**Product**
A table-top coffee mill, turned by hand with a crank.

**Who it is for and why**
- Households that grind fresh for each pot and keep the mill on show, many of them buying it as a gift.
- It should look at home in a traditional kitchen.

**Volume and maker**
- 10,000 a year.
- We are a housewares firm with wood, sheet-metal, moulding, casting, machining, powder-metal and finishing shops. Outside suppliers cover glass, ceramics, springs, cold heading, bearings and standard hardware.

**Use**
- One fill is 25 g of beans. The ground coffee from two fills must fit inside before emptying.
- Two fills a day for ten years.
- Beans go in without tools and without taking anything off. Nothing may fly out while grinding.
- It stands free on a table, steadied by one hand, and mates with no other equipment.

**Grind**
- From moka pot (about 0.3 mm) to French press (about 1.1 mm).
- At least ten repeatable settings, changed without tools. A setting must not drift in use.

**Effort and strength**
- Hard light roasts take up to 2.4 N m at the grinding faces. The hand should need no more than 30 N.
- If a stone jams the mill, a full push of 100 N on the handle must do no lasting damage.

**Size and mass**
- Put away, it fits a space 175 mm square and 260 mm high, handles included.
- No more than 1.7 kg.

**Environment and standards**
- Dry kitchen, coffee dust and oil. It is brushed clean, never washed.
- Everything that touches coffee must meet Regulation (EC) 1935/2004.

**Design reasoning**

**What the hand and the beans ask for**

At 30 N, 2.4 N m needs a lever of 80 mm before friction. The jam case is 100 N on the crank, 9 N m at the 90 mm chosen below. That push acts high above the table, so it also bends the shaft. A 25 g fill takes about 67 cm³ at 0.375 g/cm³, and two fills of grounds about 140 cm³.

**A wooden box under a metal dome**

Beans fall from a hopper through the burrs into a container, so the parts stack on one upright axis with the crank on top. The drive is 1:1, since the lever alone gives the torque.

I weigh a cast zinc body against a wooden one. Three walls and a front rail in 2.5 mm zinc come to about 95 cm³, or 0.64 kg, against 0.21 kg in 8 mm oak. The mill would grow from 1.4 to about 1.8 kg and miss the limit. Folded steel would be light enough but looks wrong in a traditional kitchen. So the box is oak, 120 mm square, with finger joints, between two moulded boards 145 mm square.

For the grounds, a jar screwed on below means lifting the mill at every emptying. A drawer comes out while the mill stands. Its tray is 98 x 91 x 43 mm inside, or 383 cm³. Two beech strips 1 mm above its sides keep the open drawer from tipping.

**Filling past a shaft in the middle**

The shaft passes through the centre of the lid, so a lift-off lid would mean removing the crank. Instead half of the dome is a door that swings 130 degrees about an upright screw, and the other half carries the bearing neck. A curved spring washer under the screw's head holds the door where it is left. The hopper takes about 54 cm³ below the board's top face and 32 cm³ inside its lip, 86 cm³ in all.

**Keeping the cone centred**

The cone burr is 34 mm across with 20 degrees a side. A bearing bridge below it would support it best, but it would stand in the falling grounds. At the coarsest setting only 7 mm remains between cone and tray. I use two dry PTFE-lined bushes in the neck, 40.5 mm over their outer ends, and let the cone hang below them.

The price is run-out. The 0.05 mm bush play grows to about 0.06 mm at the cone's lower edge. Two turned seats add 0.02 mm each and the cone's bore 0.01 mm, 0.11 mm in all. To keep it that low, the dome's hopper recess and bush bore are cut in one chucking, and so are the hopper's rim and burr seat.

**A setting that turns with the shaft**

The shaft hangs from a threaded wheel that rests on the neck. Turning the wheel on the shaft lifts or lowers the cone. The wheel slides on the neck at every turn, and that drag would shift a wheel held only by friction. A spring finger, keyed to the shaft, therefore drops into a notch of the wheel, and the two turn as one.

Travel is 3.75 mm. On M10 x 1.25, three notches would give only nine steps. Five give fifteen, each 0.25 mm of lift or 0.09 mm of radial gap. The gap runs from 0 to 1.36 mm.

Under the wheel lies a PTFE washer filled with carbon and graphite. I estimate 110 N of thrust in hard grinding. Over about 90 mm² of neck that is 1.2 MPa, rubbing every day, and plain PTFE wears too fast for it.

**Crank length against a tidy outline**

Parked over a corner, the 24 mm knob would best stay inside the board's corner lobe, where it won't be knocked. The lobe has a radius of 15.5 mm and its centre is 80.6 mm from the axis, which would hold the crank to 84 mm. But bushes and thrust washer add about 0.2 N m to the 2.4 of hard beans, and 2.6 N m on 84 mm takes 31 N. The least that keeps to 30 N is 87 mm. I choose 90 mm, since the 0.2 is an estimate and this length allows 0.3. The parked knob passes the lobe by 6 mm and can be knocked there; whether knob and crank withstand that stays open until tried.

The shaft is tempered 420 stainless steel. Its weakest section is the 6.35 mm square under the crank. In a jam it bends over a 59 mm lever (about 140 MPa) and twists at about 170 MPa, roughly 325 MPa combined. The bar yields at 500 MPa or more. The zinc hub sees about 60 MPa on the square's flats.

**How the pieces are made**

- **Boards and walls:** the boards are routed with one ovolo cutter, so their outline is tangent arcs. Walls are sawn and slotted right through, with glue play.
- **Dome, door, hopper, crank, finial and badge:** zinc die castings. Ten thousand a year keeps the dies busy, and the relief comes with the casting. They need draft and even walls, 2.4 mm in the cap and 1.7 mm where its relief is sunk. The hopper is nickel plated over copper.
- **Burrs:** pressed and sintered steel, hardened to 52 HRC, with the tooth tips ground. No tooth may overhang its tool.
- **Wheel:** sintered and tapped.
- **Lock finger and crank washer:** blanked from spring strip.
- **Shaft:** turned and threaded from bar, the square milled, then journal and cone seat ground in one holding.
- **Drawer:** a sawn and grooved beech tray with a plywood floor, behind an oak front moulded on the router.
- **Knobs:** turned beech.
- **Knob pin:** cold headed and riveted.

Bushes, thrust washer, spring pin, door screw and its washer, dowels and fasteners are bought. Fasteners in the oak are stainless, because its acids rust plain steel.

**Order of assembly**

1. Glue walls, rail and drawer strips. Screw on the base, dowel on the top board and pin on the badge.
2. Pin the cone to the shaft, bring ring burr and hopper over it, and screw the ring to the hopper.
3. Lower this unit into the top board and bolt it. Washers and nuts go in through the drawer opening.
4. Press the bushes into the dome and screw it to the hopper. Add thrust washer, wheel and door.
5. Add crank washer, crank with its riveted knob, lock finger and finial.
6. Slide in the glued-up drawer.

**Check against the brief**

- **Space:** met with the crank parked over a corner, against 175 mm square and 260 mm high. Up to 148 mm wide, 158 mm deep over the drawer knob, and under 236 mm high at the finest setting. With the crank left pointing straight back, the depth is about 185 mm, which is too much.
- **Mass:** met, about 1.4 kg against 1.7 kg.
- **Fill and grounds:** met, 86 cm³ for 67 of beans and 383 cm³ for 140 of grounds.
- **Filling without tools, nothing flying out:** the door opens by hand. Whether it holds back every fragment without a gasket is to be tested.
- **Grind range:** missed at the fine end. As drawn, the gap covers it, but with loose tolerances the finest notch that runs clear may be 0.36 mm, a little coarse for moka. The bush play and the tolerances of burrs and seats must be tightened until every mill runs clear at the third notch, 0.27 mm; how far has to be worked out, and it may cost extra grinding. The model below has no tighter tolerances yet, and it can't be released until they are settled. The range is then to be tested.
- **Ten settings:** met. The first notch can rub, and with loose tolerances the burrs may run clear only from the fourth, which leaves twelve. Finger and wheel are moved by hand, without tools.
- **No drift:** the finger locks the wheel. Ten years of washer and burr wear are to be tested.
- **30 N:** not shown yet. Hard beans take 2.4 N m, bushes and thrust washer about 0.2, and 2.6 N m on the 90 mm crank is 28.9 N. The drag has still to be measured; above 0.3 N m the hand would need more than 30 N, and the crank would have to be longer.
- **100 N jam:** the shaft and hub have margin. The whole crank and dome are to be tested.
- **Food contact:** to be tested, above all the nickel and the lacquered bearing sleeve among the beans.
- **Traditional look:** to be tested with buyers.
- **Steadied by one hand:** open. 30 N at the knob, about 218 mm up, tips the mill with 6.5 N m, and its weight resists with only 1 N m. Trials must show that one hand holds the rest; if it can't, the knob must sit lower.
- **Ten years:** 7,300 fills. Wear of the bushes and fatigue of the zinc crank have yet to be worked out and tested.

Other trade-offs: brushing under the dome means taking off finial, crank, wheel and four screws. Whether brushing through the door and the drawer opening is enough between times must be tried before release. The drawer has no catch and can skew when nearly out. Screws and the knob's tenon locate the walls on the base board and the drawer front on its tray only roughly, so both need a jig while they are glued.

design.py (build123d, millimetres) builds the pieces and their assembly, and ends with product, the parts list, where each made piece names the folder of its shop programs. Its other words: bodies: what moves as one, the first standing still; joins: how the copies of a body hold; joints: a tree, each at 0 in the pose drawn; after: joints that move first; holds_by: the pair that keeps a setting, or hand, or load; flexible: thin and springy; stops: copies that meet at the end of a range; order: each copy with the way it comes from, and how far; show: about six seconds of the product at work; comes_out: pulls right out; limbs: a latch, tab or flap that bends as part of its piece; yearly: how many are made in a year; spec: the ratings, loads, sizes and flows of such a product. Part 1 of 2:

FILE: design.py
"""Hand coffee mill: wooden box with a drawer, die-cast dome with a bean door, hardened conical burrs."""
from functools import cache
from math import cos, radians, sin, sqrt, tan

from build123d import *


# Box; the drawer faces -x
BOARD, BOARD_T, BOARD_OVOLO = 145, 11, 11
LOBE_R, WAVE_R, WAVE_ANGLE = 15.5, 76, 14.5     # corner lobes and the hollows between them
MOULDING, QUIRK = 5, 1.2                        # width of the moulded edge, and the step above it
BOX, WALL_T, GLUE = 120, 8, 0.1
FINGER, FINGERS, RAIL_FINGERS = 5.1, 18, 8
WALL_H, RAIL_H = FINGERS * FINGER, RAIL_FINGERS * FINGER
FIXING_X, FIXING_Y = 36, (BOX - WALL_T) / 2     # base screws and top dowels
FIXINGS = [(i * FIXING_X, j * FIXING_Y) for i in (-1, 1) for j in (-1, 1)]
DOWEL_D, DOWEL_L, DOWEL_PROUD = 4, 20, 7
WALL_DOWEL, TOP_DOWEL = (DOWEL_D, DOWEL_L - DOWEL_PROUD + 0.5), (DOWEL_D, DOWEL_PROUD + 0.5)
BASE_SCREW_D, BASE_SCREW_L, BASE_CLEAR, BASE_SINK = 2.5, 25, 2.8, 0.5   # the heads lie below the face
BASE_PILOT, BOSS_POCKET = (1.8, 15), (6, 2.5)   # diameter and depth; the pockets clear the hopper's bosses
HOPPER_HOLE = 81
TOP_Z = BOARD_T + WALL_H
DECK_Z = TOP_Z + BOARD_T
BADGE_W, BADGE_H, BADGE_T, BADGE_Z, BADGE_PIN_X = 29, 16.5, 1.4, 86.5, 11.5
BADGE_PILOT = (1, 5.5)
BADGE_PILOTS = [(side * BADGE_PIN_X, WALL_T / 2, BADGE_Z - TOP_Z + RAIL_H) for side in (-1, 1)]

# Drawer
FRONT_W, FRONT_H, FRONT_T, FRONT_OVOLO, FRONT_Z = 112, 50, 9, 8, 39
DRAWER_PLAY, HEADROOM, TRAY_L, TRAY_T, REBATE = 0.5, 1, 110, 6, 3
TRAY_W, TRAY_H = BOX - 2 * WALL_T - 2 * DRAWER_PLAY, WALL_H - RAIL_H - HEADROOM
GUIDE, GUIDE_L = 8, BOX - 2 * WALL_T - 1        # strips over the tray's sides keep the open drawer from tipping
FLOOR_T, FLOOR_Z, GROOVE, FLOOR_PLAY = 3, 4, 2, 0.3
FLOOR_L, FLOOR_W = (size - 2 * (TRAY_T - GROOVE + FLOOR_PLAY) for size in (TRAY_L, TRAY_W))
SIDE_L = TRAY_L - 2 * (TRAY_T - REBATE)
PULL_R, PULL_H = 8.2, 13.5
TENON_D, TENON_L = 6, FRONT_T + TRAY_T

# Dome and door, heights above the top board
FLANGE_R, BAND_Z, SKIRT_H = 55, 4.4, 14.5
RIM_Z = 0.2                                     # the rim stands clear of the board, so that the dome seats on the hopper
COVE = (47.6, 6.8), (45.1, 9.6), (43.5, 13.3)
FLUTES, LEAVES = 80, 12                         # round the skirt; in each quarter of the flange
SCREW_R, SCREW_D, SCREW_L, SCREW_CLEAR = 51, 2, 6, 2.4      # four M2 screws into the hopper
CAP_R, CAP_T, CAP_H = 41, 2.4, 25.4
CAP_ARC = (11.5, CAP_H), (27, 21.3), (CAP_R, 16.8)
RIB, RELIEF, STROKE = 7, 0.7, 1.3               # one scroll pattern in all four panels
NECK_R, NECK_H = 12.5, 36.5
SLEEVE_Z, SLEEVE_WAIST, BEARING_TOP = -13, 10, 27.5     # the sleeve reaches down to the cone and has a bush at each end
BUSH_D, BUSH_L, BUSH_TIGHT = 12, 10, 0.04       # ISO 3547 bushes in a reamed bore
WEBS, WEB_FIRST, WEB_T, WEB_Z = 3, 20, 1.6, 2   # webs that brace it against the crank's side load
PIVOT_X, DOOR_GAP = 36, 0.3
DOOR_Z = SKIRT_H + DOOR_GAP
LUG_R, DOOR_RIB, DOOR_SWING = 7, 3, 130
LAND_R, LAND_W = 6.3, 1.3                       # a raised ring round the pivot carries the door clear of the skirt
SPIGOT_D, SPIGOT_H = 5, 1.8                     # the door turns on it, and the screw's shoulder is tightened on it
PIVOT_D, PIVOT_L, SHOULDER_D, SHOULDER_L = 2.5, 6, 3.5, 2.5
WAVE_BORE, WAVE_D, WAVE_T, WAVE_FREE, WAVE_GAP = 3.7, 7, 0.4, 0.9, 0.6      # DIN 137 A washer, its height when free and when fitted
PIVOT_SEAT = SKIRT_H + SPIGOT_H + SHOULDER_L - WAVE_GAP
TAB_AT, TAB_R, TAB_T = (-34.4, -2.1, 18.6), 5.6, 2.6

# Hopper and burrs
REGISTER_R, SEAT_R, FIT = 53.5, 21.5, 0.04      # turned seats centre the hopper in the dome and the ring burr in the hopper
HOPPER_R, RING_R = REGISTER_R - FIT / 2, SEAT_R - FIT / 2
HOPPER_T, HOPPER_DEPTH, HOPPER_TURN, BOSS_H = 3, 42, 45, 2
CAST_STOCK = 0.3                                # on the faces that are turned
BOLT_R, BOLT_D, BOLT_L, BOLT_CLEAR, BOLT_HEAD, BOLT_SINK = 49, 3, 20, 3.4, 6.72, 0.2    # ISO 10642 M3 bolts hold the hopper to the top board
LIP_H, MOUTH_R = 8, 37
RING_H, RING_MOUTH, RING_FLANGE = 20, 18.5, 23.5
EARS, EAR_AT, EAR_W, EAR_Z, EAR_T = 3, 26, 8, 12, 3
RING_SCREW_D, RING_SCREW_L, RING_CLEAR = 3, 10, 3.4
RING_PILOT, RING_THREAD = (2.5, 9.5), 8
SEAT_Z, THROAT_Z = EAR_Z + EAR_T - HOPPER_DEPTH, RING_H + 0.3 - HOPPER_DEPTH
BURR_R, BURR_ANGLE, FINE_H, FINE_TEETH, STEEP = 17, 20, 8, 24, 0.1       # STEEP: share of the pitch that a cutting face takes
BURR_SLOPE = tan(radians(BURR_ANGLE))
THROAT_R = BURR_R - FINE_H * BURR_SLOPE
CONE_H, CONE_BORE, COLLAR_D, COLLAR_H, PIN_D, PIN_L = 21, 8, 15, 7, 3, 14
PIN_Z = CONE_H + COLLAR_H / 2
# Teeth as pressed: height, outer radius, depth of the fine teeth, depth of the coarse ones, twist.
# No tooth overhangs, so all leave their tools straight. The ring's fine teeth slant across the cone's and drive the grounds down.
# The fine grooves run out 0.2 deep, so that the gap between the burrs sets the grind.
CONE_TEETH = [(0, 17.2, 0.55, 0, 0), (0.4, 17.2, 0.55, 0, 0), (FINE_H, 14.45, 1.9, 0, 0), (12, 13, 0, 3.7, 0), (16, 11.55, 0, 3.7, 0), (CONE_H, 9.7, 0, 2, 0)]
RING_FINE = [(z, 17.2 - z / 4, 0.4 + z / 9, 0, 1.25 * z) for z in range(FINE_H + 1)]
RING_COARSE = [(FINE_H, 15.6, 1.3, 0, 9), (14, 17.5, 0, 2.8, 9), (RING_H, 18.3, 0, 3.1, 9)]      # a narrow ledge above the fine teeth ends the punch

# Spindle, heights above the shaft's lower end
SHAFT_D, JOURNAL_D, PITCH, TIP_D = 10, 9.95, 1.25, 6    # M10 x 1.25 for the wheel, M6 for the finial
STUB_D, STUB_L = CONE_BORE - 0.02, CONE_H + COLLAR_H + 0.3      # the cone's seat
FINER, COARSER = 0.75, 3                        # travel from this setting to each stop
SHAFT_Z = DECK_Z - HOPPER_DEPTH - FINER
THRUST_BORE, THRUST_D, THRUST_T = 14, 18, 1.5
WHEEL_D, WHEEL_T = 26, 4
WHEEL_HUB_D, WHEEL_HUB_H = 13.4, 4.5            # it lengthens the wheel's thread down into the neck
NOTCHES, NOTCH_W, NOTCH_R = 5, 4.4, 10.8
WHEEL_Z = DECK_Z + NECK_H + THRUST_T
THREAD_Z = WHEEL_Z - SHAFT_Z - WHEEL_HUB_H - 3
FLATS_Z = WHEEL_Z - SHAFT_Z + WHEEL_T + COARSER
HUB_SQUARE = 6.5                                # broached through the crank's hub
BROACHED, PUNCHED = 0.15, 0.2                   # the shaft's play in each kind of hole
SQUARE, CORNERS = HUB_SQUARE - BROACHED, 8.4    # a plain square, inside the thread's root, keys washer, crank and lock finger
WASHER_D, WASHER_T, HUB_D, HUB_H = 16, 1.5, 18, 15
HUB_FOOT_D, HUB_FOOT_H = 13, 0.8
HUB_Z = FLATS_Z + WASHER_T
TIP_Z, SHAFT_L = HUB_Z + HUB_H + 2, HUB_Z + HUB_H + 16
TIP_THREAD_Z = TIP_Z + 1.5
FINIAL_D, FINIAL_FLATS = 16.4, 9.6
BUD_R, BUD_H, BUD_Z, BUD_BLEND = 7.3, 25, 11.5, 1.5
FINIAL_RECESS, FINIAL_THREAD, FINIAL_HOLE = 3.5, 17, 19     # the recess takes the end of the square

# Crank, heights above the hub's lower face
CRANK_R, CRANK_ANGLE = 90, 145
ARM_FOOT, ARM_LEAN, ARM_Z, ARM_BEND, ARM_T = (19.2, 12), 15, 36.8, 8, 4.2
ARM_W = 10
# Grooves between the rope's strands: distance along the arm, height of the rope above the arm's centre line, slant
ROPE = [(2, 6.4, 15), (7.5, 6.7, 15), (11, 6.8, 15), (14.5, 7, 15), (18, 7.1, 12), (21, 7.2, 10), (23.5, 7.3, 14), (26, 7.4, 20), (28.5, 7.4, 27),
        (31.2, 7.4, 35), *[(34 + 2.47 * k, 7.3 - 0.22 * k, 38) for k in range(21)]]
ROPE_GROOVE = 0.4
EYE_D, EYE_H, EYE_Z, BARREL = 12.6, 9.4, 32.2, 0.7
KNOB_D, KNOB_H = 24, 32.5
KNOB_BORE, KNOB_RECESS, KNOB_SEAT = 7, 9.5, 28
AXLE_D, AXLE_HEAD, AXLE_HEAD_H, TAIL_D, RIVET_D, END_PLAY = 6.5, 9, 2, 5.5, 7.5, 0.5

# Lock finger: a leaf spring that presses into a notch of the wheel. Its keyed eye also keeps the crank from working the finial loose.
LOCK_T, LOCK_ANGLE, LOCK_BEND_R, LOCK_LEAN, LOCK_CURL = 0.5, 50, 2.5, 15, 75
LOCK_LEG, LOCK_TIP, LOCK_W, LOCK_TIP_W = 18.2, 1.5, 5.6, 3.6
LOCK_TOP = NOTCH_R + LOCK_LEG * sin(radians(LOCK_LEAN)) - LOCK_BEND_R * cos(radians(LOCK_LEAN)) + (LOCK_BEND_R + LOCK_T) * (1 - cos(radians(LOCK_LEAN)))

UP = (Align.CENTER, Align.CENTER, Align.MIN)
DOWN = (Align.CENTER, Align.CENTER, Align.MAX)


def turned(*steps):
    """A solid about z from its half section: (r, z) draws a line, (r, z, radius) also rounds that corner, ((r, z), (r, z)) draws an arc."""
    with BuildPart() as body:
        with BuildSketch(Plane.XZ) as section:
            with BuildLine():
                here = steps[0]
                for step in (*steps[1:], steps[0]):
                    if isinstance(step[0], tuple):
                        here = ThreePointArc(here, *step) @ 1
                    else:
                        here = Line(here, step[:2]) @ 1
            make_face()
            for r, z, radius in (step for step in steps if len(step) == 3):
                fillet(section.vertices().sort_by_distance((r, z))[0], radius)
        revolve(axis=Axis.Z)
    return body.part


def drilled(d, depth):
    """A blind hole down from z = 0, with the drill's point."""
    return turned((0, 0), (d / 2, 0), (d / 2, -depth), (0, -depth - 0.3 * d))


def keyhole(play):
    with BuildSketch() as hole:
        Circle((CORNERS + play) / 2)
        Rectangle(SQUARE + play, SQUARE + play, mode=Mode.INTERSECT)
    return hole.sketch


# ---------------------------------------------------------------- box

def board_side(grow=0):
    """A quarter of the wavy outline: a flat, a hollow, the corner lobe and the next hollow."""
    flat = BOARD / 2 - LOBE_R - 2 * (LOBE_R + WAVE_R) * sin(radians(WAVE_ANGLE))
    swell, hollow = (LOBE_R + grow, WAVE_ANGLE), (WAVE_R - grow, -2 * WAVE_ANGLE)
    edges = [Line((-flat, -BOARD / 2 - grow), (flat, -BOARD / 2 - grow), mode=Mode.PRIVATE)]
    for radius, angle in (swell, hollow, (LOBE_R + grow, 90 + 2 * WAVE_ANGLE), hollow, swell):
        edges.append(JernArc(edges[-1] @ 1, edges[-1] % 1, radius, angle, mode=Mode.PRIVATE))
    return edges


def board_outline(grow=0):
    with BuildSketch() as outline:
        with BuildLine():
            add([edge.rotate(Axis.Z, 90 * k) for k in range(4) for edge in board_side(grow)])
        make_face()
    return outline.sketch


def ovolo_foot(thickness, radius):
    """Height at which the ovolo leaves the upright edge."""
    return thickness - QUIRK - sqrt(radius**2 - (radius - MOULDING)**2)


def moulded(outline, field, thickness, radius):
    """A board whose edge is an ovolo under a small step up to the field."""
    with BuildPart() as board:
        extrude(outline, ovolo_foot(thickness, radius) + radius)
        fillet(board.edges().group_by(Axis.Z)[-1], radius)
        split(bisect_by=Plane.XY.offset(thickness - QUIRK / 2), keep=Keep.BOTTOM)
        extrude(field, thickness)
    return board.part


@cache
def wavy_board():
    return moulded(board_outline(), board_outline(-MOULDING), BOARD_T, BOARD_OVOLO)


def make_base_board():
    with BuildPart() as board:
        add(wavy_board())
        with Locations(Rot(X=180)), Locations(*FIXINGS):
            CounterSinkHole(BASE_CLEAR / 2, BASE_SCREW_D + BASE_SINK, counter_sink_angle=90)
    return board.part


def make_top_board():
    with BuildPart() as board:
        add(wavy_board())
        Hole(HOPPER_HOLE / 2)
        with PolarLocations(SCREW_R, 4), Locations((0, 0, BOARD_T)):
            add(drilled(*BOSS_POCKET), mode=Mode.SUBTRACT)
        with PolarLocations(BOLT_R, 4, HOPPER_TURN):
            Hole(BOLT_CLEAR / 2)
        with Locations(Rot(X=180)), Locations(*FIXINGS):
            add(drilled(*TOP_DOWEL), mode=Mode.SUBTRACT)
    return board.part


# Height of the middle of each slot at a wall's -x end and at its +x end
SIDE_SLOTS = [[FINGER * (k + 0.5) for k in range(first, FINGERS, 2)] for first in (FINGERS - RAIL_FINGERS, 0)]
BACK_SLOTS = [[FINGER * (k + 0.5) for k in range(1, FINGERS, 2)]] * 2
RAIL_SLOTS = [[FINGER * (k + 0.5) for k in range(1, RAIL_FINGERS, 2)]] * 2


def fingered(height, slots):
    with BuildPart() as wall:
        Box(BOX, WALL_T, height, align=UP)
        for end, heights in zip((-1, 1), slots):
            with Locations([(end * FIXING_Y, 0, z) for z in heights]):
                Box(WALL_T, WALL_T, FINGER + GLUE, mode=Mode.SUBTRACT)
    return wall.part


def make_side_wall():
    with BuildPart() as wall:
        add(fingered(WALL_H, SIDE_SLOTS))
        with Locations((-FIXING_X, 0), (FIXING_X, 0)):
            with Locations((0, 0, WALL_H)):
                add(drilled(*WALL_DOWEL), mode=Mode.SUBTRACT)
            add(drilled(*BASE_PILOT), rotation=(180, 0, 0), mode=Mode.SUBTRACT)
    return wall.part


def make_back_wall():
    return fingered(WALL_H, BACK_SLOTS)


def make_front_rail():
    with BuildPart() as rail:
        add(fingered(RAIL_H, RAIL_SLOTS))
        with Locations([Location(at, (-90, 0, 0)) for at in BADGE_PILOTS]):
            add(drilled(*BADGE_PILOT), mode=Mode.SUBTRACT)
    return rail.part


def make_drawer_guide():
    with BuildPart() as guide:
        Box(GUIDE_L, GUIDE, GUIDE, align=UP)
    return guide.part


def make_badge():
    with BuildPart() as badge:
        with BuildSketch():
            Ellipse(BADGE_W / 2, BADGE_H / 2)
        extrude(amount=BADGE_T + 0.6)
        with BuildSketch(Plane.XY.offset(BADGE_T)):
            Ellipse(BADGE_W / 2 - 1.2, BADGE_H / 2 - 1.2)
        extrude(amount=0.6, mode=Mode.SUBTRACT)
        with Locations((-BADGE_PIN_X, 0), (BADGE_PIN_X, 0)):
            Hole(0.7)
    return badge.part


# ---------------------------------------------------------------- drawer

def make_drawer_front():
    outline, field = (Rectangle(FRONT_W - 2 * inset, FRONT_H - 2 * inset) for inset in (0, MOULDING))
    with BuildPart() as front:
        add(moulded(outline, field, FRONT_T, FRONT_OVOLO))
        Hole(TENON_D / 2)
    return front.part


def grooved(length):
    """A tray wall lying with its inner face up, grooved for the floor."""
    with BuildPart() as wall:
        Box(length, TRAY_H, TRAY_T, align=(Align.CENTER, Align.MIN, Align.MIN))
        with Locations((0, FLOOR_Z + FLOOR_T / 2, TRAY_T)):
            Box(length, FLOOR_T + FLOOR_PLAY, GROOVE, align=DOWN, mode=Mode.SUBTRACT)
    return wall.part


def make_tray_side():
    return grooved(SIDE_L)


def make_tray_back():
    with BuildPart() as wall:
        add(grooved(TRAY_W))
        with Locations([(end * (TRAY_W - TRAY_T) / 2, TRAY_H / 2, TRAY_T) for end in (-1, 1)]):
            Box(TRAY_T, TRAY_H, REBATE, align=DOWN, mode=Mode.SUBTRACT)
    return wall.part


def make_tray_front():
    with BuildPart() as wall:
        add(make_tray_back())
        with Locations((0, FRONT_Z - BOARD_T)):
            Hole(TENON_D / 2)
    return wall.part


def make_tray_floor():
    with BuildPart() as floor:
        Box(FLOOR_L, FLOOR_W, FLOOR_T, align=UP)
    return floor.part


# Half section of the drawer knob: tenon and stem from below, cap from above
TENON_R = (TENON_D - GLUE) / 2
PULL_STEM = [(TENON_R - 0.5, -TENON_L), (TENON_R, 0.5 - TENON_L), (TENON_R, 0), (5.2, 0), ((4.7, 2.6), (4.5, 5.5)), ((5.2, 6.9), (6.6, 7.5)), (PULL_R, 7.8)]
PULL_CAP = [(2.5, PULL_H), ((5.2, 12.4), (7.2, 10.4)), (7.2, 9.8), (PULL_R, 9.6)]


def make_drawer_knob():
    with BuildPart() as knob:
        add(turned((0, -TENON_L), *PULL_STEM, (0, PULL_STEM[-1][1])))
        add(turned((0, PULL_H), *PULL_CAP, PULL_STEM[-1], (0, PULL_STEM[-1][1])))
    return knob.part


# ---------------------------------------------------------------- dome and door

def under_cap(below, rim, floor=SKIRT_H):
    """The round solid between the floor and a level below the cap's outer face."""
    arc = Edge.make_three_point_arc(*CAP_ARC)
    inner, mid = [(r, z - below) for r, z in CAP_ARC[:2]]
    rim_z = arc.arc_center.Y + sqrt(arc.radius**2 - (rim - arc.arc_center.X)**2) - below
    return turned((rim, floor), (rim, rim_z, 0.8), (mid, inner), (inner[0], floor))


def scroll(radius, curls, tail):
    """A spiral of half circles, each tighter than the last, with a tail (radius, angle)."""
    with BuildSketch() as spiral:
        with BuildLine():
            JernArc((radius, 0), (0, -1), tail[0], tail[1])
            for k in range(curls):
                CenterArc((-1.1 * (k % 2), 0), radius - 1.1 * k, 180 * k, 180)
            offset(amount=STROKE / 2, side=Side.BOTH)
        make_face()
    return spiral.sketch


@cache
def panel():
    """The sunken ground of one quarter of the cap, with scrolls and leaves left standing."""
    with BuildSketch() as ornament:
        for x, y, turn, *shape in [(26.8, 16.3, -60, 3.4, 3, (14, 36)), (19.6, 7.8, 10, 2.1, 2, (6, -50))]:
            with Locations(Location((x, y), turn)):
                add(scroll(*shape))
        for x, y, turn, length in [(34.8, 9, 110, 7), (25.6, 8.8, 150, 3.6), (34.6, 2.6, 50, 4), (18.8, 2, 60, 2.6)]:
            with Locations((x, y)):
                Ellipse(length / 2, 0.8, rotation=turn)
        mirror(about=Plane.XZ)
        with Locations((26.4, 0)):
            add(scroll(4, 3, (4, -50)))
    with BuildSketch() as ground:
        Circle(CAP_R - 3)
        Circle(NECK_R + 3.5, mode=Mode.SUBTRACT)
        with Locations((RIB / 2, RIB / 2)):
            Rectangle(CAP_R, CAP_R, align=Align.MIN, mode=Mode.INTERSECT)
        fillet(ground.vertices(), 1.5)
        add(ornament.sketch, rotation=45, mode=Mode.SUBTRACT)
    return ground.sketch


@cache
def cap():
    """The whole low cap, solid, with its four panels; dome and door each take a half."""
    with BuildPart() as panels:
        with BuildSketch():
            with PolarLocations(0, 4):
                add(panel())
            with Locations((PIVOT_X, 0)):
                Circle(LUG_R + 1.3, mode=Mode.SUBTRACT)
        extrude(amount=CAP_H)
        add(under_cap(RELIEF, CAP_R - 1, -1), mode=Mode.SUBTRACT)
    with BuildPart() as whole:
        add(under_cap(0, CAP_R))
        add(panels.part, mode=Mode.SUBTRACT)
    return whole.part


def door_plan(gap=0):
    with BuildSketch() as plan:
        Rectangle(2 * FLANGE_R, FLANGE_R, align=(Align.CENTER, Align.MAX))
        with Locations((PIVOT_X, 0)):
            Circle(LUG_R + gap)
    return plan.sketch


def flute():
    """A round groove that follows the skirt's cove and runs out at its top."""
    with BuildPart() as groove:
        with BuildLine(Plane.XZ):
            path = ThreePointArc((47, 8.3), (45.5, 10.6), (44.95, 13.2))
        with BuildSketch(Plane(path @ 0, x_dir=(0, 1, 0), z_dir=path % 0)):
            Circle(1.3)
        sweep()
        with Locations(path @ 0):
            Sphere(1.4, rotation=(0, -55, 0))
    return groove.part


def webs():
    with BuildPart() as braces:
        with BuildSketch(Plane.XY.offset(WEB_Z)):
            with PolarLocations(CAP_R / 2, WEBS, WEB_FIRST, 180 - 2 * WEB_FIRST, endpoint=True):
                Rectangle(CAP_R - 5, WEB_T)
        extrude(amount=NECK_H, taper=-1.6)
        add(turned((7, WEB_Z), (9, WEB_Z), (MOUTH_R + 0.7, LIP_H + 1), (MOUTH_R + 0.7, 15.5), (27, 19.8), (11.3, 24), (9, 30), (7, 30)), mode=Mode.INTERSECT)
    return braces.part

@cache
def dome_casting():
    register, ceiling = REGISTER_R - CAST_STOCK, HOPPER_T - CAST_STOCK
    with BuildPart() as dome:
        # Flange, bead, cove and top ring; the recess below centres the hopper
        add(turned((FLANGE_R, RIM_Z), (54.95, 4.5), (54.5, 5), (53.6, 5), (53.4, BAND_Z), (48.9, BAND_Z), (48.8, 5.5), ((48.5, 6), (47.8, 6.1)),
                   COVE[0], COVE[1:], (43.5, 14.1), (43.1, SKIRT_H), (MOUTH_R, SKIRT_H), (MOUTH_R + 0.2, LIP_H + 0.5), (38.9, LIP_H + 0.5),
                   (39.2, 12.5, 0.6), (41.2, 12.5, 0.6), ((43.1, 8.2), (46.3, 4.4)), (46.6, ceiling), (register, ceiling, 0.35), (register, RIM_Z)))
        with PolarLocations(0, FLUTES, 180 / FLUTES):
            add(flute(), mode=Mode.SUBTRACT)
        with BuildSketch(Plane.XY.offset(BAND_Z)):
            with PolarLocations(0, 4), PolarLocations(SCREW_R + 0.2, LEAVES, 7, 76, endpoint=True):
                Ellipse(2.5, 0.8, rotation=55)
        extrude(amount=0.5)
        # The door's pivot: boss, land and spigot
        with Locations((PIVOT_X, 0, LIP_H + 0.5)):
            Cone(3.3, 3.5, SKIRT_H - LIP_H - 0.5, align=UP)
        with Locations((PIVOT_X, 0, DOOR_Z)):
            Cylinder(LAND_R, 2, align=DOWN)
        with Locations((PIVOT_X, 0, SKIRT_H)):
            Cylinder(LAND_R - LAND_W, DOOR_GAP, align=UP, mode=Mode.SUBTRACT)
            Cylinder(SPIGOT_D / 2, SPIGOT_H, align=UP)
        # Fixed half of the cap; beside the lug a short face fits the rim of the open door and stops it
        with BuildPart():
            add(cap())
            add(under_cap(CAP_T, MOUTH_R, 0), mode=Mode.SUBTRACT)
            extrude(door_plan(DOOR_GAP), CAP_H, mode=Mode.SUBTRACT)
            with Locations(Location((PIVOT_X, 0), DOOR_SWING)), Locations((-PIVOT_X, 0)):
                Cylinder(CAP_R, CAP_H, align=UP, mode=Mode.SUBTRACT)
        # Neck, cored out round the bearing sleeve and recessed for the wheel's hub
        recess_r, recess_z, cored = WHEEL_HUB_D / 2 + 0.3, NECK_H + THRUST_T - WHEEL_HUB_H - 0.5, BUSH_D / 2 - CAST_STOCK
        add(turned((recess_r + 0.1, NECK_H), (8.9, NECK_H), (10.4, 29), (NECK_R, 25.3), (NECK_R + 0.1, 22), (10.9, 22), (9.6, 25.5, 0.5), (8.1, 25.5, 0.5),
                   (7.6, SLEEVE_Z), (cored, SLEEVE_Z), (cored - 0.45, SLEEVE_WAIST), (cored, recess_z), (recess_r, recess_z, 0.4)))
        add(webs())
    return dome.part


def make_dome():
    with BuildPart() as dome:
        add(dome_casting())
        # Register and bore are cut in one chucking, so that the hopper runs true to the shaft
        add(turned((46, 0), (REGISTER_R, 0), (REGISTER_R, HOPPER_T, 0.2), (46, HOPPER_T)), mode=Mode.SUBTRACT)
        Hole(BUSH_D / 2)
        with Locations((PIVOT_X, 0)):
            Hole(PIVOT_D / 2)
        with PolarLocations(SCREW_R, 4):
            Hole(SCREW_CLEAR / 2)
    return dome.part


def tab():
    """The half-round finger tab, thinner toward its rim."""
    with BuildPart() as half_round:
        with BuildSketch() as foot:
            with BuildLine():
                Polyline((TAB_R - 1, -1), (0, -TAB_T / 2), (0, TAB_T / 2), (TAB_R - 1, 1))
                ThreePointArc((TAB_R - 1, 1), (TAB_R, 0), (TAB_R - 1, -1))
            make_face()
        revolve(axis=-Axis.Y, revolution_arc=180)
        extrude(half_round.faces().filter_by(Plane.XY), 2, dir=(0, 0, -1))
    return half_round.part


def make_bean_door():
    with BuildPart() as door:
        add(cap())
        extrude(door_plan().moved(Pos(Z=DOOR_Z)), CAP_H, mode=Mode.INTERSECT)
        Cylinder(NECK_R + 0.1 + DOOR_GAP, CAP_H, align=UP, mode=Mode.SUBTRACT)
        with Locations(TAB_AT):
            add(tab())
        # Hollow underside, but for a pad round the pivot and a skid along the whole inner edge, which meets the skirt's top at every angle
        with BuildPart(mode=Mode.SUBTRACT):
            add(under_cap(CAP_T, CAP_R - 2))
            with Locations((PIVOT_X, 0, SKIRT_H)):
                Cone(LAND_R + 0.1, LAND_R + 0.4, CAP_H - SKIRT_H, align=UP, mode=Mode.SUBTRACT)
            with BuildSketch(Plane.XY.offset(SKIRT_H)):
                Circle(NECK_R + 1.3 + DOOR_RIB)
                Rectangle(2 * CAP_R, DOOR_RIB + 0.7, align=(Align.CENTER, Align.MAX))
                Circle(NECK_R + 1.3, mode=Mode.SUBTRACT)
                split(bisect_by=Plane.XZ.offset(0.7))
            extrude(amount=CAP_H - SKIRT_H, taper=-1.5, mode=Mode.SUBTRACT)
        # Pivot boss, with a socket for the spigot and a flat seat for the wave washer
        seat_r = WAVE_D / 2 + 0.2
        with Locations((PIVOT_X, 0, DOOR_Z)):
            Cone(seat_r + 0.5, seat_r + 0.3, PIVOT_SEAT - DOOR_Z, align=UP)
            Cylinder((SPIGOT_D + DOOR_GAP) / 2, SPIGOT_H, align=UP, mode=Mode.SUBTRACT)
            Hole(SHOULDER_D / 2 + 0.25)
        with Locations((PIVOT_X, 0, PIVOT_SEAT)):
            Cone(seat_r, seat_r + 0.3, 3, align=UP, mode=Mode.SUBTRACT)
    return door.part


# ---------------------------------------------------------------- burrs

def teeth(rows, group, fullness):
    """Saw teeth with faceted flanks; each group of fine ones runs together into one coarse tooth. The steep faces meet when the cone turns clockwise."""
    pitch, outlines = 360 / FINE_TEETH, []
    for z, radius, fine, coarse, twist in rows:
        points = []
        for k in range(FINE_TEETH):
            root, crest = ((k - 1) % group + 1 - STEEP) / (group - STEEP), k % group / (group - STEEP)
            points += [Vector(radius - fine - coarse * root**fullness, 0, z).rotate(Axis.Z, twist + k * pitch),
                       Vector(radius - coarse * crest**fullness, 0, z).rotate(Axis.Z, twist + (k + STEEP) * pitch)]
        outlines.append(points)
    flanks = [facet for low, high in zip(outlines, outlines[1:]) for k in range(len(low)) for facet in ((low[k - 1], low[k], high[k - 1]), (low[k], high[k], high[k - 1]))]
    return Solid(Shell([Face(Wire.make_polygon(corners)) for corners in (outlines[0], *flanks, outlines[-1])])).clean()


def cone_teeth(rows=CONE_TEETH):
    return teeth(rows, 4, 0.8)


def ring_teeth(rows):
    return teeth(rows, 3, 2)


def ring_funnel():
    """It leads the beans on to the ring burr's coarse teeth."""
    return turned((0, RING_H - 4), (RING_MOUTH - 6, RING_H - 4), (RING_MOUTH, RING_H), (0, RING_H))


def bowl():
    """The room for the beans."""
    throat = THROAT_Z - CAST_STOCK
    return turned((0, LIP_H), (MOUTH_R, LIP_H), (MOUTH_R - 0.3, 0), ((29, -11.2), (RING_MOUTH, -19.7)), (RING_MOUTH - 0.1, throat), (0, throat))


def hopper_casting():
    seat, throat, foot, rim = SEAT_R - CAST_STOCK, THROAT_Z - CAST_STOCK, SEAT_Z - CAST_STOCK, HOPPER_R + CAST_STOCK
    with BuildPart() as hopper:
        # Seat for the ring burr, bowl, flange and lip
        add(turned((0, throat), (seat - 0.2, throat, 0.3), (seat, foot), (23.7, foot), (24, -18.6, 1), ((30.6, -12.7), (38.6, -1.2)), (39.4, 0, 0.6), (rim, 0),
                   (rim, HOPPER_T - 0.7), (rim - 0.7, HOPPER_T), (MOUTH_R + 2.2, HOPPER_T, 0.6), (MOUTH_R + 2, LIP_H), (0, LIP_H)))
        # Bosses for the ring's screws and for the dome's
        with PolarLocations(EAR_AT, EARS), Locations((0, 0, foot)):
            Cone(3, 3.2, 14.3, align=UP)
        with PolarLocations(SCREW_R, 4, -HOPPER_TURN):
            Cone(2.1, 2.2, BOSS_H, align=DOWN)
        add(bowl(), mode=Mode.SUBTRACT)
    return hopper.part


def make_hopper():
    with BuildPart() as hopper:
        add(hopper_casting())
        # Rim, foot and seat are turned in one chucking
        add(turned((0, THROAT_Z), (SEAT_R, THROAT_Z, 0.2), (SEAT_R, SEAT_Z), (HOPPER_R, SEAT_Z), (HOPPER_R, LIP_H), (0, LIP_H)), mode=Mode.INTERSECT)
        with PolarLocations(EAR_AT, EARS), Locations(Location((0, 0, SEAT_Z), (180, 0, 0))):
            add(drilled(*RING_PILOT), mode=Mode.SUBTRACT)
            Cylinder(RING_SCREW_D / 2, RING_THREAD, align=DOWN, mode=Mode.SUBTRACT)
        with PolarLocations(SCREW_R, 4, -HOPPER_TURN):
            Hole(SCREW_D / 2)
        with PolarLocations(BOLT_R, 4), Locations((0, 0, HOPPER_T)):
            CounterSinkHole(BOLT_CLEAR / 2, BOLT_HEAD / 2 + BOLT_SINK, counter_sink_angle=90)
    return hopper.part


def ring_flange():
    with BuildSketch() as flange:
        Circle(RING_FLANGE)
        with PolarLocations(RING_R, EARS):
            SlotCenterToCenter(2 * (EAR_AT - RING_R), EAR_W)
        fillet(flange.vertices().sort_by_distance((0, 0))[:2 * EARS], 2)
        with PolarLocations(EAR_AT, EARS):
            Circle(RING_CLEAR / 2, mode=Mode.SUBTRACT)
    return flange.sketch


def make_ring_burr():
    with BuildPart() as burr:
        Cylinder(RING_R, RING_H, align=UP)
        extrude(ring_flange().moved(Pos(Z=EAR_Z)), EAR_T)
        for room in (ring_teeth(RING_FINE), ring_teeth(RING_COARSE), ring_funnel()):
            add(room, mode=Mode.SUBTRACT)
        # The tips of the teeth are ground true to the spigot, which leaves their edges sharp
        Cone(BURR_R, THROAT_R, FINE_H, align=UP, mode=Mode.SUBTRACT)
    return burr.part


def make_cone_burr():
    with BuildPart() as cone:
        add(cone_teeth())
        Cone(BURR_R, BURR_R - CONE_H * BURR_SLOPE, CONE_H, align=UP, mode=Mode.INTERSECT)
        with Locations((0, 0, CONE_H)):
            Cylinder(COLLAR_D / 2, COLLAR_H, align=UP)
        Hole(CONE_BORE / 2)
        with Locations(Location((0, 0, PIN_Z), (90, 0, 0))):
            Hole(PIN_D / 2)
    return cone.part


# ---------------------------------------------------------------- spindle

# Half sections of the shaft's top end, down to the wheel's thread, and of its lower end, up to the journal
SHAFT_TIP = [(TIP_D / 2 - 0.7, SHAFT_L), (TIP_D / 2, SHAFT_L - 0.7), (TIP_D / 2, TIP_Z), (CORNERS / 2 - 0.6, TIP_Z), (CORNERS / 2, TIP_Z - 0.6),
             (CORNERS / 2, FLATS_Z), (SHAFT_D / 2 - 0.6, FLATS_Z), (SHAFT_D / 2, FLATS_Z - 0.6)]
SHAFT_STUB = [(STUB_D / 2 - 0.5, 0), (STUB_D / 2, 0.5), (STUB_D / 2, STUB_L), (JOURNAL_D / 2 - 0.4, STUB_L), (JOURNAL_D / 2, STUB_L + 0.4)]


def make_shaft():
    with BuildPart() as shaft:
        add(turned((0, SHAFT_L), *SHAFT_TIP, (SHAFT_D / 2, THREAD_Z), (JOURNAL_D / 2, THREAD_Z), *SHAFT_STUB[::-1], (0, 0)))
        with BuildSketch(Plane.XY.offset(FLATS_Z)):
            Circle(SHAFT_D / 2)
            Rectangle(SQUARE, SQUARE, mode=Mode.SUBTRACT)
        extrude(amount=TIP_Z - FLATS_Z, mode=Mode.SUBTRACT)
        with Locations(Location((0, 0, PIN_Z), (90, 0, 0))):
            Hole(PIN_D / 2)
    return shaft.part


def wheel_outline():
    with BuildSketch() as outline:
        Circle(WHEEL_D / 2)
        with PolarLocations(NOTCH_R, NOTCHES):
            Rectangle(WHEEL_D, NOTCH_W, align=(Align.MIN, Align.CENTER), mode=Mode.SUBTRACT)
        fillet(outline.vertices(), 0.4)
    return outline.sketch


def wheel_blank():
    with BuildPart() as wheel:
        extrude(wheel_outline(), WHEEL_T)
        Cylinder(WHEEL_HUB_D / 2, WHEEL_HUB_H, align=DOWN)
        fillet(wheel.faces().filter_by(Plane.XY).sort_by(Axis.Z)[1].inner_wires()[0].edges(), 0.3)
    return wheel.part


def make_adjusting_wheel():
    with BuildPart() as wheel:
        add(wheel_blank())
        Hole(SHAFT_D / 2)
    return wheel.part


def make_crank_washer():
    with BuildPart() as washer:
        with BuildSketch():
            Circle(WASHER_D / 2)
            add(keyhole(PUNCHED), mode=Mode.SUBTRACT)
        extrude(amount=WASHER_T)
    return washer.part


@cache
def crank_blank():
    """The crank without its holes."""
    rise = ARM_Z - ARM_FOOT[1]
    with BuildPart() as crank:
        with BuildLine(Plane.XZ) as spine:
            FilletPolyline(ARM_FOOT, (ARM_FOOT[0] + rise * tan(radians(ARM_LEAN)), ARM_Z), (CRANK_R - 2, ARM_Z), radius=ARM_BEND)
        path = spine.wire()
        with BuildSketch(Plane(path @ 0, x_dir=(0, 1, 0), z_dir=path % 0)):
            SlotOverall(ARM_W, ARM_T)
        sweep()
        add(rope(path))
        # Root of the arm, hub and eye
        with BuildPart() as root:
            with BuildSketch(Plane.XZ) as side:
                Polygon((4, 3.6), (13, 6), (21, 9.4), (22.5, HUB_H - 0.1), (4, HUB_H - 0.1), align=None)
                fillet(side.vertices().sort_by(Axis.X)[-2], 4)
            extrude(amount=ARM_W, both=True, taper=4)
            with BuildSketch():
                Polygon((0, -2.7), (25, -6), (25, 6), (0, 2.7), align=None)
            extrude(amount=HUB_H, mode=Mode.INTERSECT)
            flanks = root.faces().sort_by(Axis.Y)
            fillet([*flanks[0].edges(), *flanks[-1].edges()], 1.5)
        with Locations((0, 0, HUB_FOOT_H)):
            add(barrel(HUB_D, HUB_H - HUB_FOOT_H))
        Cylinder(HUB_FOOT_D / 2, HUB_FOOT_H, align=UP)
        with Locations((CRANK_R, 0, EYE_Z)):
            add(barrel(EYE_D, EYE_H))
    return crank.part


def rope(path):
    """The rope on the arm's back: slanted sections that swell between the grooves."""
    with BuildPart() as strands:
        for start, end in zip(ROPE, ROPE[1:]):
            for share, sunk in ((0, ROPE_GROOVE), (0.25, 0), (0.75, 0)):
                along, height, slant = (a + share * (b - a) for a, b in zip(start, end))
                way, radius = path % (along / path.length), (height + 1) / 2
                centre = path @ (along / path.length) + way.rotate(Axis.Y, -90) * (height - radius)
                with BuildSketch(Plane(centre, x_dir=(0, 1, 0), z_dir=way.rotate(Axis.Y, -slant))):
                    tall = (radius - sunk) / cos(radians(slant))
                    Ellipse(tall, 0.82 * radius - sunk, rotation=-90)
                    split(bisect_by=Plane.XZ.offset(0.7 * tall), keep=Keep.BOTTOM)
        loft(ruled=True)
    return strands.part


def barrel(d, h):
    return turned((0, 0), (d / 2 - BARREL, 0), ((d / 2, h / 2), (d / 2 - BARREL, h)), (0, h))


def make_crank():
    with BuildPart() as crank:
        add(crank_blank())
        extrude(keyhole(BROACHED), HUB_H, mode=Mode.SUBTRACT)
        with Locations(Location((CRANK_R, 0, EYE_Z), (180, 0, 0))):
            CounterSinkHole(TAIL_D / 2, RIVET_D / 2, EYE_H, 90)
    return crank.part


KNOB_PROFILE = [(5, KNOB_H), ((9.9, 28.5), (KNOB_D / 2, 21.5)), (8.6, 17), ((6.9, 13.6), (6.3, 10)), (6.3, 0.8), (5.5, 0)]


def make_crank_knob():
    with BuildPart() as knob:
        add(turned((0, KNOB_H), *KNOB_PROFILE, (0, 0)))
        with Locations((0, 0, KNOB_H)):
            CounterBoreHole(KNOB_BORE / 2, KNOB_RECESS / 2, KNOB_H - KNOB_SEAT)
    return knob.part


AXLE_TOP = KNOB_SEAT + END_PLAY + AXLE_HEAD_H
AXLE_PROFILE = [(TAIL_D / 2 - 0.03, 0), (AXLE_D / 2, 0), (AXLE_D / 2, AXLE_TOP - AXLE_HEAD_H), (AXLE_HEAD / 2, AXLE_TOP - AXLE_HEAD_H),
                (AXLE_HEAD / 2, AXLE_TOP - 0.5), (AXLE_HEAD / 2 - 0.5, AXLE_TOP), (0, AXLE_TOP)]


def make_knob_pin():
    """Shoulder pin, its tail riveted flush into the eye's countersink."""
    tail = AXLE_PROFILE[0][0]
    return turned((0, -EYE_H), (RIVET_D / 2, -EYE_H), (tail, RIVET_D / 2 - tail - EYE_H), *AXLE_PROFILE)


def lock_eye():
    """The flat top of the lock finger, keyed on the shaft's square."""
    with BuildSketch() as eye:
        Circle(FINIAL_D / 2)
        Polygon((2.5, -7.8), (LOCK_TOP, -LOCK_W / 2), (LOCK_TOP, LOCK_W / 2), (2.5, 7.8), align=None)
        add(keyhole(PUNCHED), rotation=-LOCK_ANGLE, mode=Mode.SUBTRACT)
    return eye.sketch


def make_lock_finger():
    mid = LOCK_BEND_R + LOCK_T / 2
    with BuildLine() as spine:
        bend = JernArc((LOCK_TOP, LOCK_T / 2), (1, 0), mid, -90 - LOCK_LEAN)
        leg = Line(bend @ 1, bend @ 1 + (bend % 1) * LOCK_LEG)
        curl = JernArc(leg @ 1, leg % 1, mid, LOCK_CURL)
        Line(curl @ 1, curl @ 1 + (curl % 1) * LOCK_TIP)
    path = Plane.XZ * spine.wire()
    half = [(LOCK_W / 2, 1), (LOCK_W / 2, (leg @ 0).Y), (LOCK_TIP_W / 2, (leg @ 1).Y), (LOCK_TIP_W / 2, -2 * LOCK_LEG)]
    with BuildPart() as finger:
        with BuildSketch(Plane.YZ.offset(LOCK_TOP)):
            Rectangle(LOCK_W, LOCK_T, align=(Align.CENTER, Align.MIN))
        sweep(path=path)
        with BuildSketch(Plane.YZ):
            Polygon(*[(-y, z) for y, z in half], *half[::-1], align=None)
        extrude(amount=WHEEL_D, mode=Mode.INTERSECT)
        extrude(lock_eye(), LOCK_T)
    return finger.part


def finial_blank():
    """A bud with two finger flats, on a collar and under a bead, without its threaded hole."""
    r = FINIAL_D / 2
    with BuildPart() as bud:
        with BuildSketch(Plane.XZ), Locations((0, BUD_Z)):
            Ellipse(BUD_H / 2, BUD_R, rotation=90)
            split(bisect_by=Plane.YZ)
        revolve(axis=Axis.Z)
        Box(FINIAL_D, FINIAL_FLATS, 3 * BUD_H, mode=Mode.INTERSECT)
        fillet(bud.faces().filter_by(Plane.XZ).edges(), BUD_BLEND)
        split(bisect_by=Plane.XY.offset(FINIAL_RECESS + 0.5))
        add(turned((0, FINIAL_RECESS), (CORNERS / 2 + 0.2, FINIAL_RECESS, 0.4), (CORNERS / 2 + 0.3, 0), (r, 0), (r, 4), ((6, 4.7), (4.6, 6)), (0, 6)))
        add(turned((0, 22), (3.2, 22), ((4.1, 24.3), (3, 26.1)), (1.4, 26.8), (1.2, 28), ((0.8, 28.7), (0, 29))))
    return bud.part


def make_finial():
    with BuildPart() as finial:
        add(finial_blank())
        add(drilled(TIP_D - 1, FINIAL_HOLE), rotation=(180, 0, 0), mode=Mode.SUBTRACT)
        Cylinder(TIP_D / 2, FINIAL_THREAD, align=UP, mode=Mode.SUBTRACT)
    return finial.part


# ---------------------------------------------------------------- bought parts

def ring(bore, d, t):
    return turned((bore / 2, 0), (d / 2, 0), (d / 2, t), (bore / 2, t))


def pin(d, length):
    r = d / 2
    return turned((0, 0), (r - 0.3, 0), (r, 0.3), (r, length - 0.3), (r - 0.3, length), (0, length))


def round_head(d, length, head, height, point):
    """Screw or nail with a domed head that stands on z = 0."""
    r = head / 2
    return turned((0, -length), (d / 2, point - length), (d / 2, 0), (r, 0), (r, 0.3 * height), ((0.6 * r, 0.8 * height), (0, height)))


def make_dome_screw():
    with BuildPart() as screw:
        add(round_head(SCREW_D, SCREW_L, 2 * SCREW_D, 1.5, 0.3))
        with Locations((0, 0, 0.9)):
            Box(2 * SCREW_D, 0.5, 1, align=UP, mode=Mode.SUBTRACT)
    return screw.part


def make_door_screw():
    with BuildPart() as screw:
        add(round_head(PIVOT_D, SHOULDER_L + PIVOT_L, 2 * PIVOT_D, 2.1, 0.3))
        Cylinder(SHOULDER_D / 2, SHOULDER_L, align=DOWN)
        with Locations((0, 0, 1.2)):
            Box(2 * PIVOT_D, 0.6, 1, align=UP, mode=Mode.SUBTRACT)
    return screw.part

def make_wave_washer():
    """Bowed as it is when free, with its crown at z = 0."""
    r, sag = WAVE_D / 2, WAVE_FREE - WAVE_T
    with BuildPart() as washer:
        with BuildSketch(Plane.XZ):
            with BuildLine():
                top = ThreePointArc((-r, -sag), (0, 0), (r, -sag))
                under = ThreePointArc((-r, -WAVE_FREE), (0, -WAVE_T), (r, -WAVE_FREE))
                for end in (0, 1):
                    Line(top @ end, under @ end)
            make_face()
        extrude(amount=WAVE_D, both=True)
        Cylinder(r - 0.01, WAVE_D, mode=Mode.INTERSECT)
        Hole(WAVE_BORE / 2)
    return washer.part


def make_hopper_bolt():
    r, head = BOLT_D / 2, BOLT_HEAD / 2
    return turned((0, 0), (head, 0), (r, r - head), (r, 0.3 - BOLT_L), (r - 0.3, -BOLT_L), (0, -BOLT_L))


def make_hopper_nut():
    with BuildPart() as nut:
        with BuildSketch():
            RegularPolygon(5.5 / 2, 6, major_radius=False)
        extrude(amount=2.4)
        Cylinder(2.5, 4, align=UP)
        Hole(BOLT_D / 2)
    return nut.part


def make_base_screw():
    r = BASE_SCREW_D / 2
    return turned((0, 0), (2 * r, 0), (r, -r), (r, 3 - BASE_SCREW_L), (0, -BASE_SCREW_L))


if __name__ == "__main__":
    deck = Pos(Z=DECK_Z)
    burr = deck * Location((0, 0, -HOPPER_DEPTH), HOPPER_TURN)
    spindle = Location((0, 0, SHAFT_Z), CRANK_ANGLE)
    hub = spindle * Pos(Z=HUB_Z)
    eye = hub * Pos(CRANK_R, 0, EYE_Z + EYE_H)
    facing = Plane((-BOX / 2, 0, 0), x_dir=(0, -1, 0), z_dir=(-1, 0, 0)).location
    tray = Pos((TRAY_L - BOX) / 2, 0, BOARD_T)
    side_wall, tray_side, dowel = make_side_wall(), make_tray_side(), pin(DOWEL_D - GLUE / 2, DOWEL_L)
    base_screw, dome_screw, badge_pin = make_base_screw(), make_dome_screw(), round_head(1.2, 8, 2.4, 0.8, 1.5)
    ring_screw, guide, bush = round_head(RING_SCREW_D, RING_SCREW_L, 5.6, 2.4, 0.3), make_drawer_guide(), ring(SHAFT_D, BUSH_D + BUSH_TIGHT, BUSH_L)
    bolt, bolt_washer, bolt_nut, bolts = make_hopper_bolt(), ring(3.2, 7, 0.5), make_hopper_nut(), PolarLocations(BOLT_R, 4, HOPPER_TURN).locations
    pivot_head = deck * Pos(PIVOT_X, 0, PIVOT_SEAT + WAVE_GAP)
    assembly = Compound(children=[
        Location() * make_base_board(),  # Base board-1
        *[Pos(0, side * FIXING_Y, BOARD_T) * side_wall for side in (-1, 1)],  # Side wall
        Location((FIXING_Y, 0, BOARD_T), 90) * make_back_wall(),  # Back wall-1
        Location((-FIXING_Y, 0, TOP_Z - RAIL_H), 90) * make_front_rail(),  # Front rail-1
        *[Pos(0, side * ((BOX - GUIDE) / 2 - WALL_T), TOP_Z - RAIL_H) * guide for side in (-1, 1)],  # Drawer guide
        Pos(Z=TOP_Z) * make_top_board(),  # Top board-1
        *[Pos(x, y, TOP_Z + DOWEL_PROUD - DOWEL_L) * dowel for x, y in FIXINGS],  # Dowel
        *[Pos(x, y, BASE_SINK) * Rot(X=180) * base_screw for x, y in FIXINGS],  # Base screw
        facing * Pos(Y=BADGE_Z) * make_badge(),  # Badge-1
        *[facing * Pos(side * BADGE_PIN_X, BADGE_Z, BADGE_T) * badge_pin for side in (-1, 1)],  # Badge pin
        facing * Pos(Y=FRONT_Z) * make_drawer_front(),  # Drawer front-1
        facing * Pos(0, FRONT_Z, FRONT_T) * make_drawer_knob(),  # Drawer knob-1
        tray * Rot(Z=90) * Pos(Y=TRAY_L / 2) * Rot(X=90) * make_tray_front(),  # Tray front-1
        tray * Rot(Z=-90) * Pos(Y=TRAY_L / 2) * Rot(X=90) * make_tray_back(),  # Tray back-1
        *[tray * Rot(Z=turn) * Pos(Y=TRAY_W / 2) * Rot(X=90) * tray_side for turn in (0, 180)],  # Tray side
        tray * Pos(Z=FLOOR_Z) * make_tray_floor(),  # Tray floor-1
        deck * Rot(Z=HOPPER_TURN) * make_hopper(),  # Hopper-1
        *[deck * place * Pos(Z=HOPPER_T - BOLT_SINK) * bolt for place in bolts],  # Hopper bolt
        *[place * Pos(Z=TOP_Z) * Rot(X=180) * bolt_washer for place in bolts],  # Hopper washer
        *[place * Pos(Z=TOP_Z - 0.5) * Rot(X=180) * bolt_nut for place in bolts],  # Hopper nut
        burr * make_ring_burr(),  # Ring burr-1
        *[burr * place * Pos(Z=EAR_Z) * Rot(X=180) * ring_screw for place in PolarLocations(EAR_AT, EARS)],  # Ring screw
        deck * make_dome(),  # Dome-1
        *[deck * Pos(Z=z) * bush for z in (SLEEVE_Z, BEARING_TOP - BUSH_L)],  # Bush
        *[deck * place * Pos(Z=BAND_Z) * dome_screw for place in PolarLocations(SCREW_R, 4)],  # Dome screw
        deck * make_bean_door(),  # Bean door-1
        pivot_head * make_wave_washer(),  # Wave washer-1
        pivot_head * make_door_screw(),  # Door screw-1
        spindle * make_shaft(),  # Shaft-1
        spindle * make_cone_burr(),  # Cone burr-1
        spindle * Pos(0, PIN_L / 2, PIN_Z) * Rot(X=90) * ring(1.8, PIN_D, PIN_L),  # Cone pin-1
        deck * Pos(Z=NECK_H) * ring(THRUST_BORE, THRUST_D, THRUST_T),  # Thrust washer-1
        Location((0, 0, WHEEL_Z), CRANK_ANGLE + LOCK_ANGLE) * make_adjusting_wheel(),  # Adjusting wheel-1
        spindle * Pos(Z=FLATS_Z) * make_crank_washer(),  # Crank washer-1
        hub * make_crank(),  # Crank-1
        hub * Location((0, 0, HUB_H), LOCK_ANGLE) * make_lock_finger(),  # Lock finger-1
        hub * Pos(Z=HUB_H + LOCK_T) * make_finial(),  # Finial-1
        eye * make_knob_pin(),  # Knob pin-1
        eye * Pos(Z=END_PLAY / 2) * make_crank_knob(),  # Crank knob-1
    ])


def made(folder, material, finish, **more):
    return {"folder": folder, "material": material, "finish": finish, **more}


def thread(male, d, pitch, z0, z1):
    return {"male": male, "d": d, "pitch": pitch, "from": [0, 0, z0], "to": [0, 0, z1]}


def copies(name, count):
    return [f"{name}-{k + 1}" for k in range(count)]


def put(names, way, travel):
    return {"put": names if isinstance(names, list) else [names], "from": way, "travel": travel}


def on_crank(r, z, turn=0):
    return [r * cos(radians(CRANK_ANGLE + turn)), r * sin(radians(CRANK_ANGLE + turn)), z]


STAIN, BLACK = "#5c3d1c varnish", "blackened steel"
ANTIQUE = "#332c2a paint"       # copper plate, darkened, rubbed back on the high spots and lacquered
ABOVE, BELOW, FRONT = [0, 0, 1], [0, 0, -1], [-1, 0, 0]
KNEE_R, KNEE_Z = LOCK_TOP + LOCK_BEND_R + LOCK_T / 2, -LOCK_BEND_R
LIFT = 8.5      # degrees that the lock finger is pulled out about its knee to free the wheel

product = {
    "name": "Hand coffee mill",
    "yearly": 10000,
    "pieces": {
        # The zinc is die-casting alloy ZnAl4Cu1; the burrs are hardened to 52 HRC, and the shaft's bar is bought tempered
        "Base board": made("base_board", "oak", STAIN),
        "Top board": made("top_board", "oak", STAIN),
        "Side wall": made("side_wall", "oak", STAIN),
        "Back wall": made("back_wall", "oak", STAIN),
        "Front rail": made("front_rail", "oak", STAIN),
        "Drawer guide": made("drawer_guide", "beech", "beech"),
        "Badge": made("badge", "zinc", "black paint"),
        "Drawer front": made("drawer_front", "oak", STAIN),
        "Drawer knob": made("drawer_knob", "beech", STAIN),
        "Tray front": made("tray_front", "beech", "beech"),
        "Tray back": made("tray_back", "beech", "beech"),
        "Tray side": made("tray_side", "beech", "beech"),
        "Tray floor": made("tray_floor", "plywood", "plywood"),
        "Hopper": made("hopper", "zinc", "nickel"),
        "Dome": made("dome", "zinc", ANTIQUE),
        "Bean door": made("bean_door", "zinc", ANTIQUE),
        "Ring burr": made("ring_burr", "sintered steel", BLACK),
        "Cone burr": made("cone_burr", "sintered steel", BLACK),
        "Shaft": made("shaft", "stainless steel 420", BLACK,
                      threads=[thread(True, SHAFT_D, PITCH, THREAD_Z, FLATS_Z), thread(True, TIP_D, 1, TIP_THREAD_Z, SHAFT_L)]),
        "Adjusting wheel": made("adjusting_wheel", "sintered steel", BLACK, threads=[thread(False, SHAFT_D, PITCH, -WHEEL_HUB_H, WHEEL_T)]),
        "Crank washer": made("crank_washer", "spring steel", BLACK),
        "Crank": made("crank", "zinc", ANTIQUE),
        "Lock finger": made("lock_finger", "spring steel", BLACK),
        "Finial": made("finial", "zinc", "black paint", threads=[thread(False, TIP_D, 1, FINIAL_RECESS, FINIAL_THREAD)]),
        "Knob pin": made("knob_pin", "cold-heading steel C10C", BLACK, set=True),
        "Crank knob": made("crank_knob", "beech", "#7d4216 varnish"),
        "Dowel": {"bought": f"beech dowel {DOWEL_D} x {DOWEL_L}", "material": "beech", "finish": "beech"},
        # All fasteners in the oak are stainless, since its acids rust plain steel; the badge's pins are black-oxidised
        "Base screw": {"bought": f"WOOD {BASE_SCREW_D}x{BASE_SCREW_L}", "material": "stainless steel 304", "finish": "stainless steel"},
        "Badge pin": {"bought": "round-head nail 1.2 x 8", "material": "stainless steel 304", "finish": BLACK},
        "Hopper bolt": {"bought": f"ISO10642 M{BOLT_D}x{BOLT_L}", "material": "stainless steel 304", "finish": "stainless steel"},
        "Hopper washer": {"bought": f"ISO7089 M{BOLT_D}", "material": "stainless steel 304", "finish": "stainless steel"},
        "Hopper nut": {"bought": f"ISO10511 M{BOLT_D}", "material": "stainless steel 304", "finish": "stainless steel"},
        "Dome screw": {"bought": f"slotted round-head screw M{SCREW_D} x {SCREW_L}", "material": "steel", "finish": BLACK,
                       "threads": [thread(True, SCREW_D, 0.4, 0, -SCREW_L)]},
        "Bush": {"bought": f"wrapped bush ISO 3547 {SHAFT_D} x {BUSH_D} x {BUSH_L}, bronze lined with food-grade PTFE, runs dry",
                 "material": "phosphor bronze", "finish": "bronze"},
        "Wave washer": {"bought": f"curved spring washer DIN 137 A {WAVE_BORE} x {WAVE_D} x {WAVE_T}", "material": "spring steel", "finish": BLACK, "flexible": True},
        "Door screw": {"bought": f"round-head shoulder screw M{PIVOT_D} x {PIVOT_L}, shoulder {SHOULDER_D} x {SHOULDER_L}", "material": "steel", "finish": ANTIQUE,
                       "threads": [thread(True, PIVOT_D, 0.45, -SHOULDER_L, -SHOULDER_L - PIVOT_L)]},
        "Ring screw": {"bought": f"ISO7045 M{RING_SCREW_D}x{RING_SCREW_L}", "material": "stainless steel 304", "finish": "stainless steel"},
        "Cone pin": {"bought": f"slotted spring pin ISO 8752 {PIN_D} x {PIN_L}", "material": "stainless steel 420", "finish": "stainless steel"},
        "Thrust washer": {"bought": f"thrust washer {THRUST_BORE} x {THRUST_D} x {THRUST_T}, PTFE filled with 25% carbon and graphite, runs dry",
                          "material": "PTFE", "finish": "black plastic"},
    },
    "bodies": {
        "box": ["Base board-1"],
        "drawer": ["Drawer front-1", "Drawer knob-1", "Tray front-1", "Tray back-1", *copies("Tray side", 2), "Tray floor-1"],
        "door": ["Bean door-1"],
        "wheel": ["Adjusting wheel-1"],
        "spindle": ["Shaft-1", "Cone burr-1", "Cone pin-1", "Crank washer-1", "Crank-1", "Lock finger-1", "Finial-1", "Knob pin-1"],
        "knob": ["Crank knob-1"],
    },
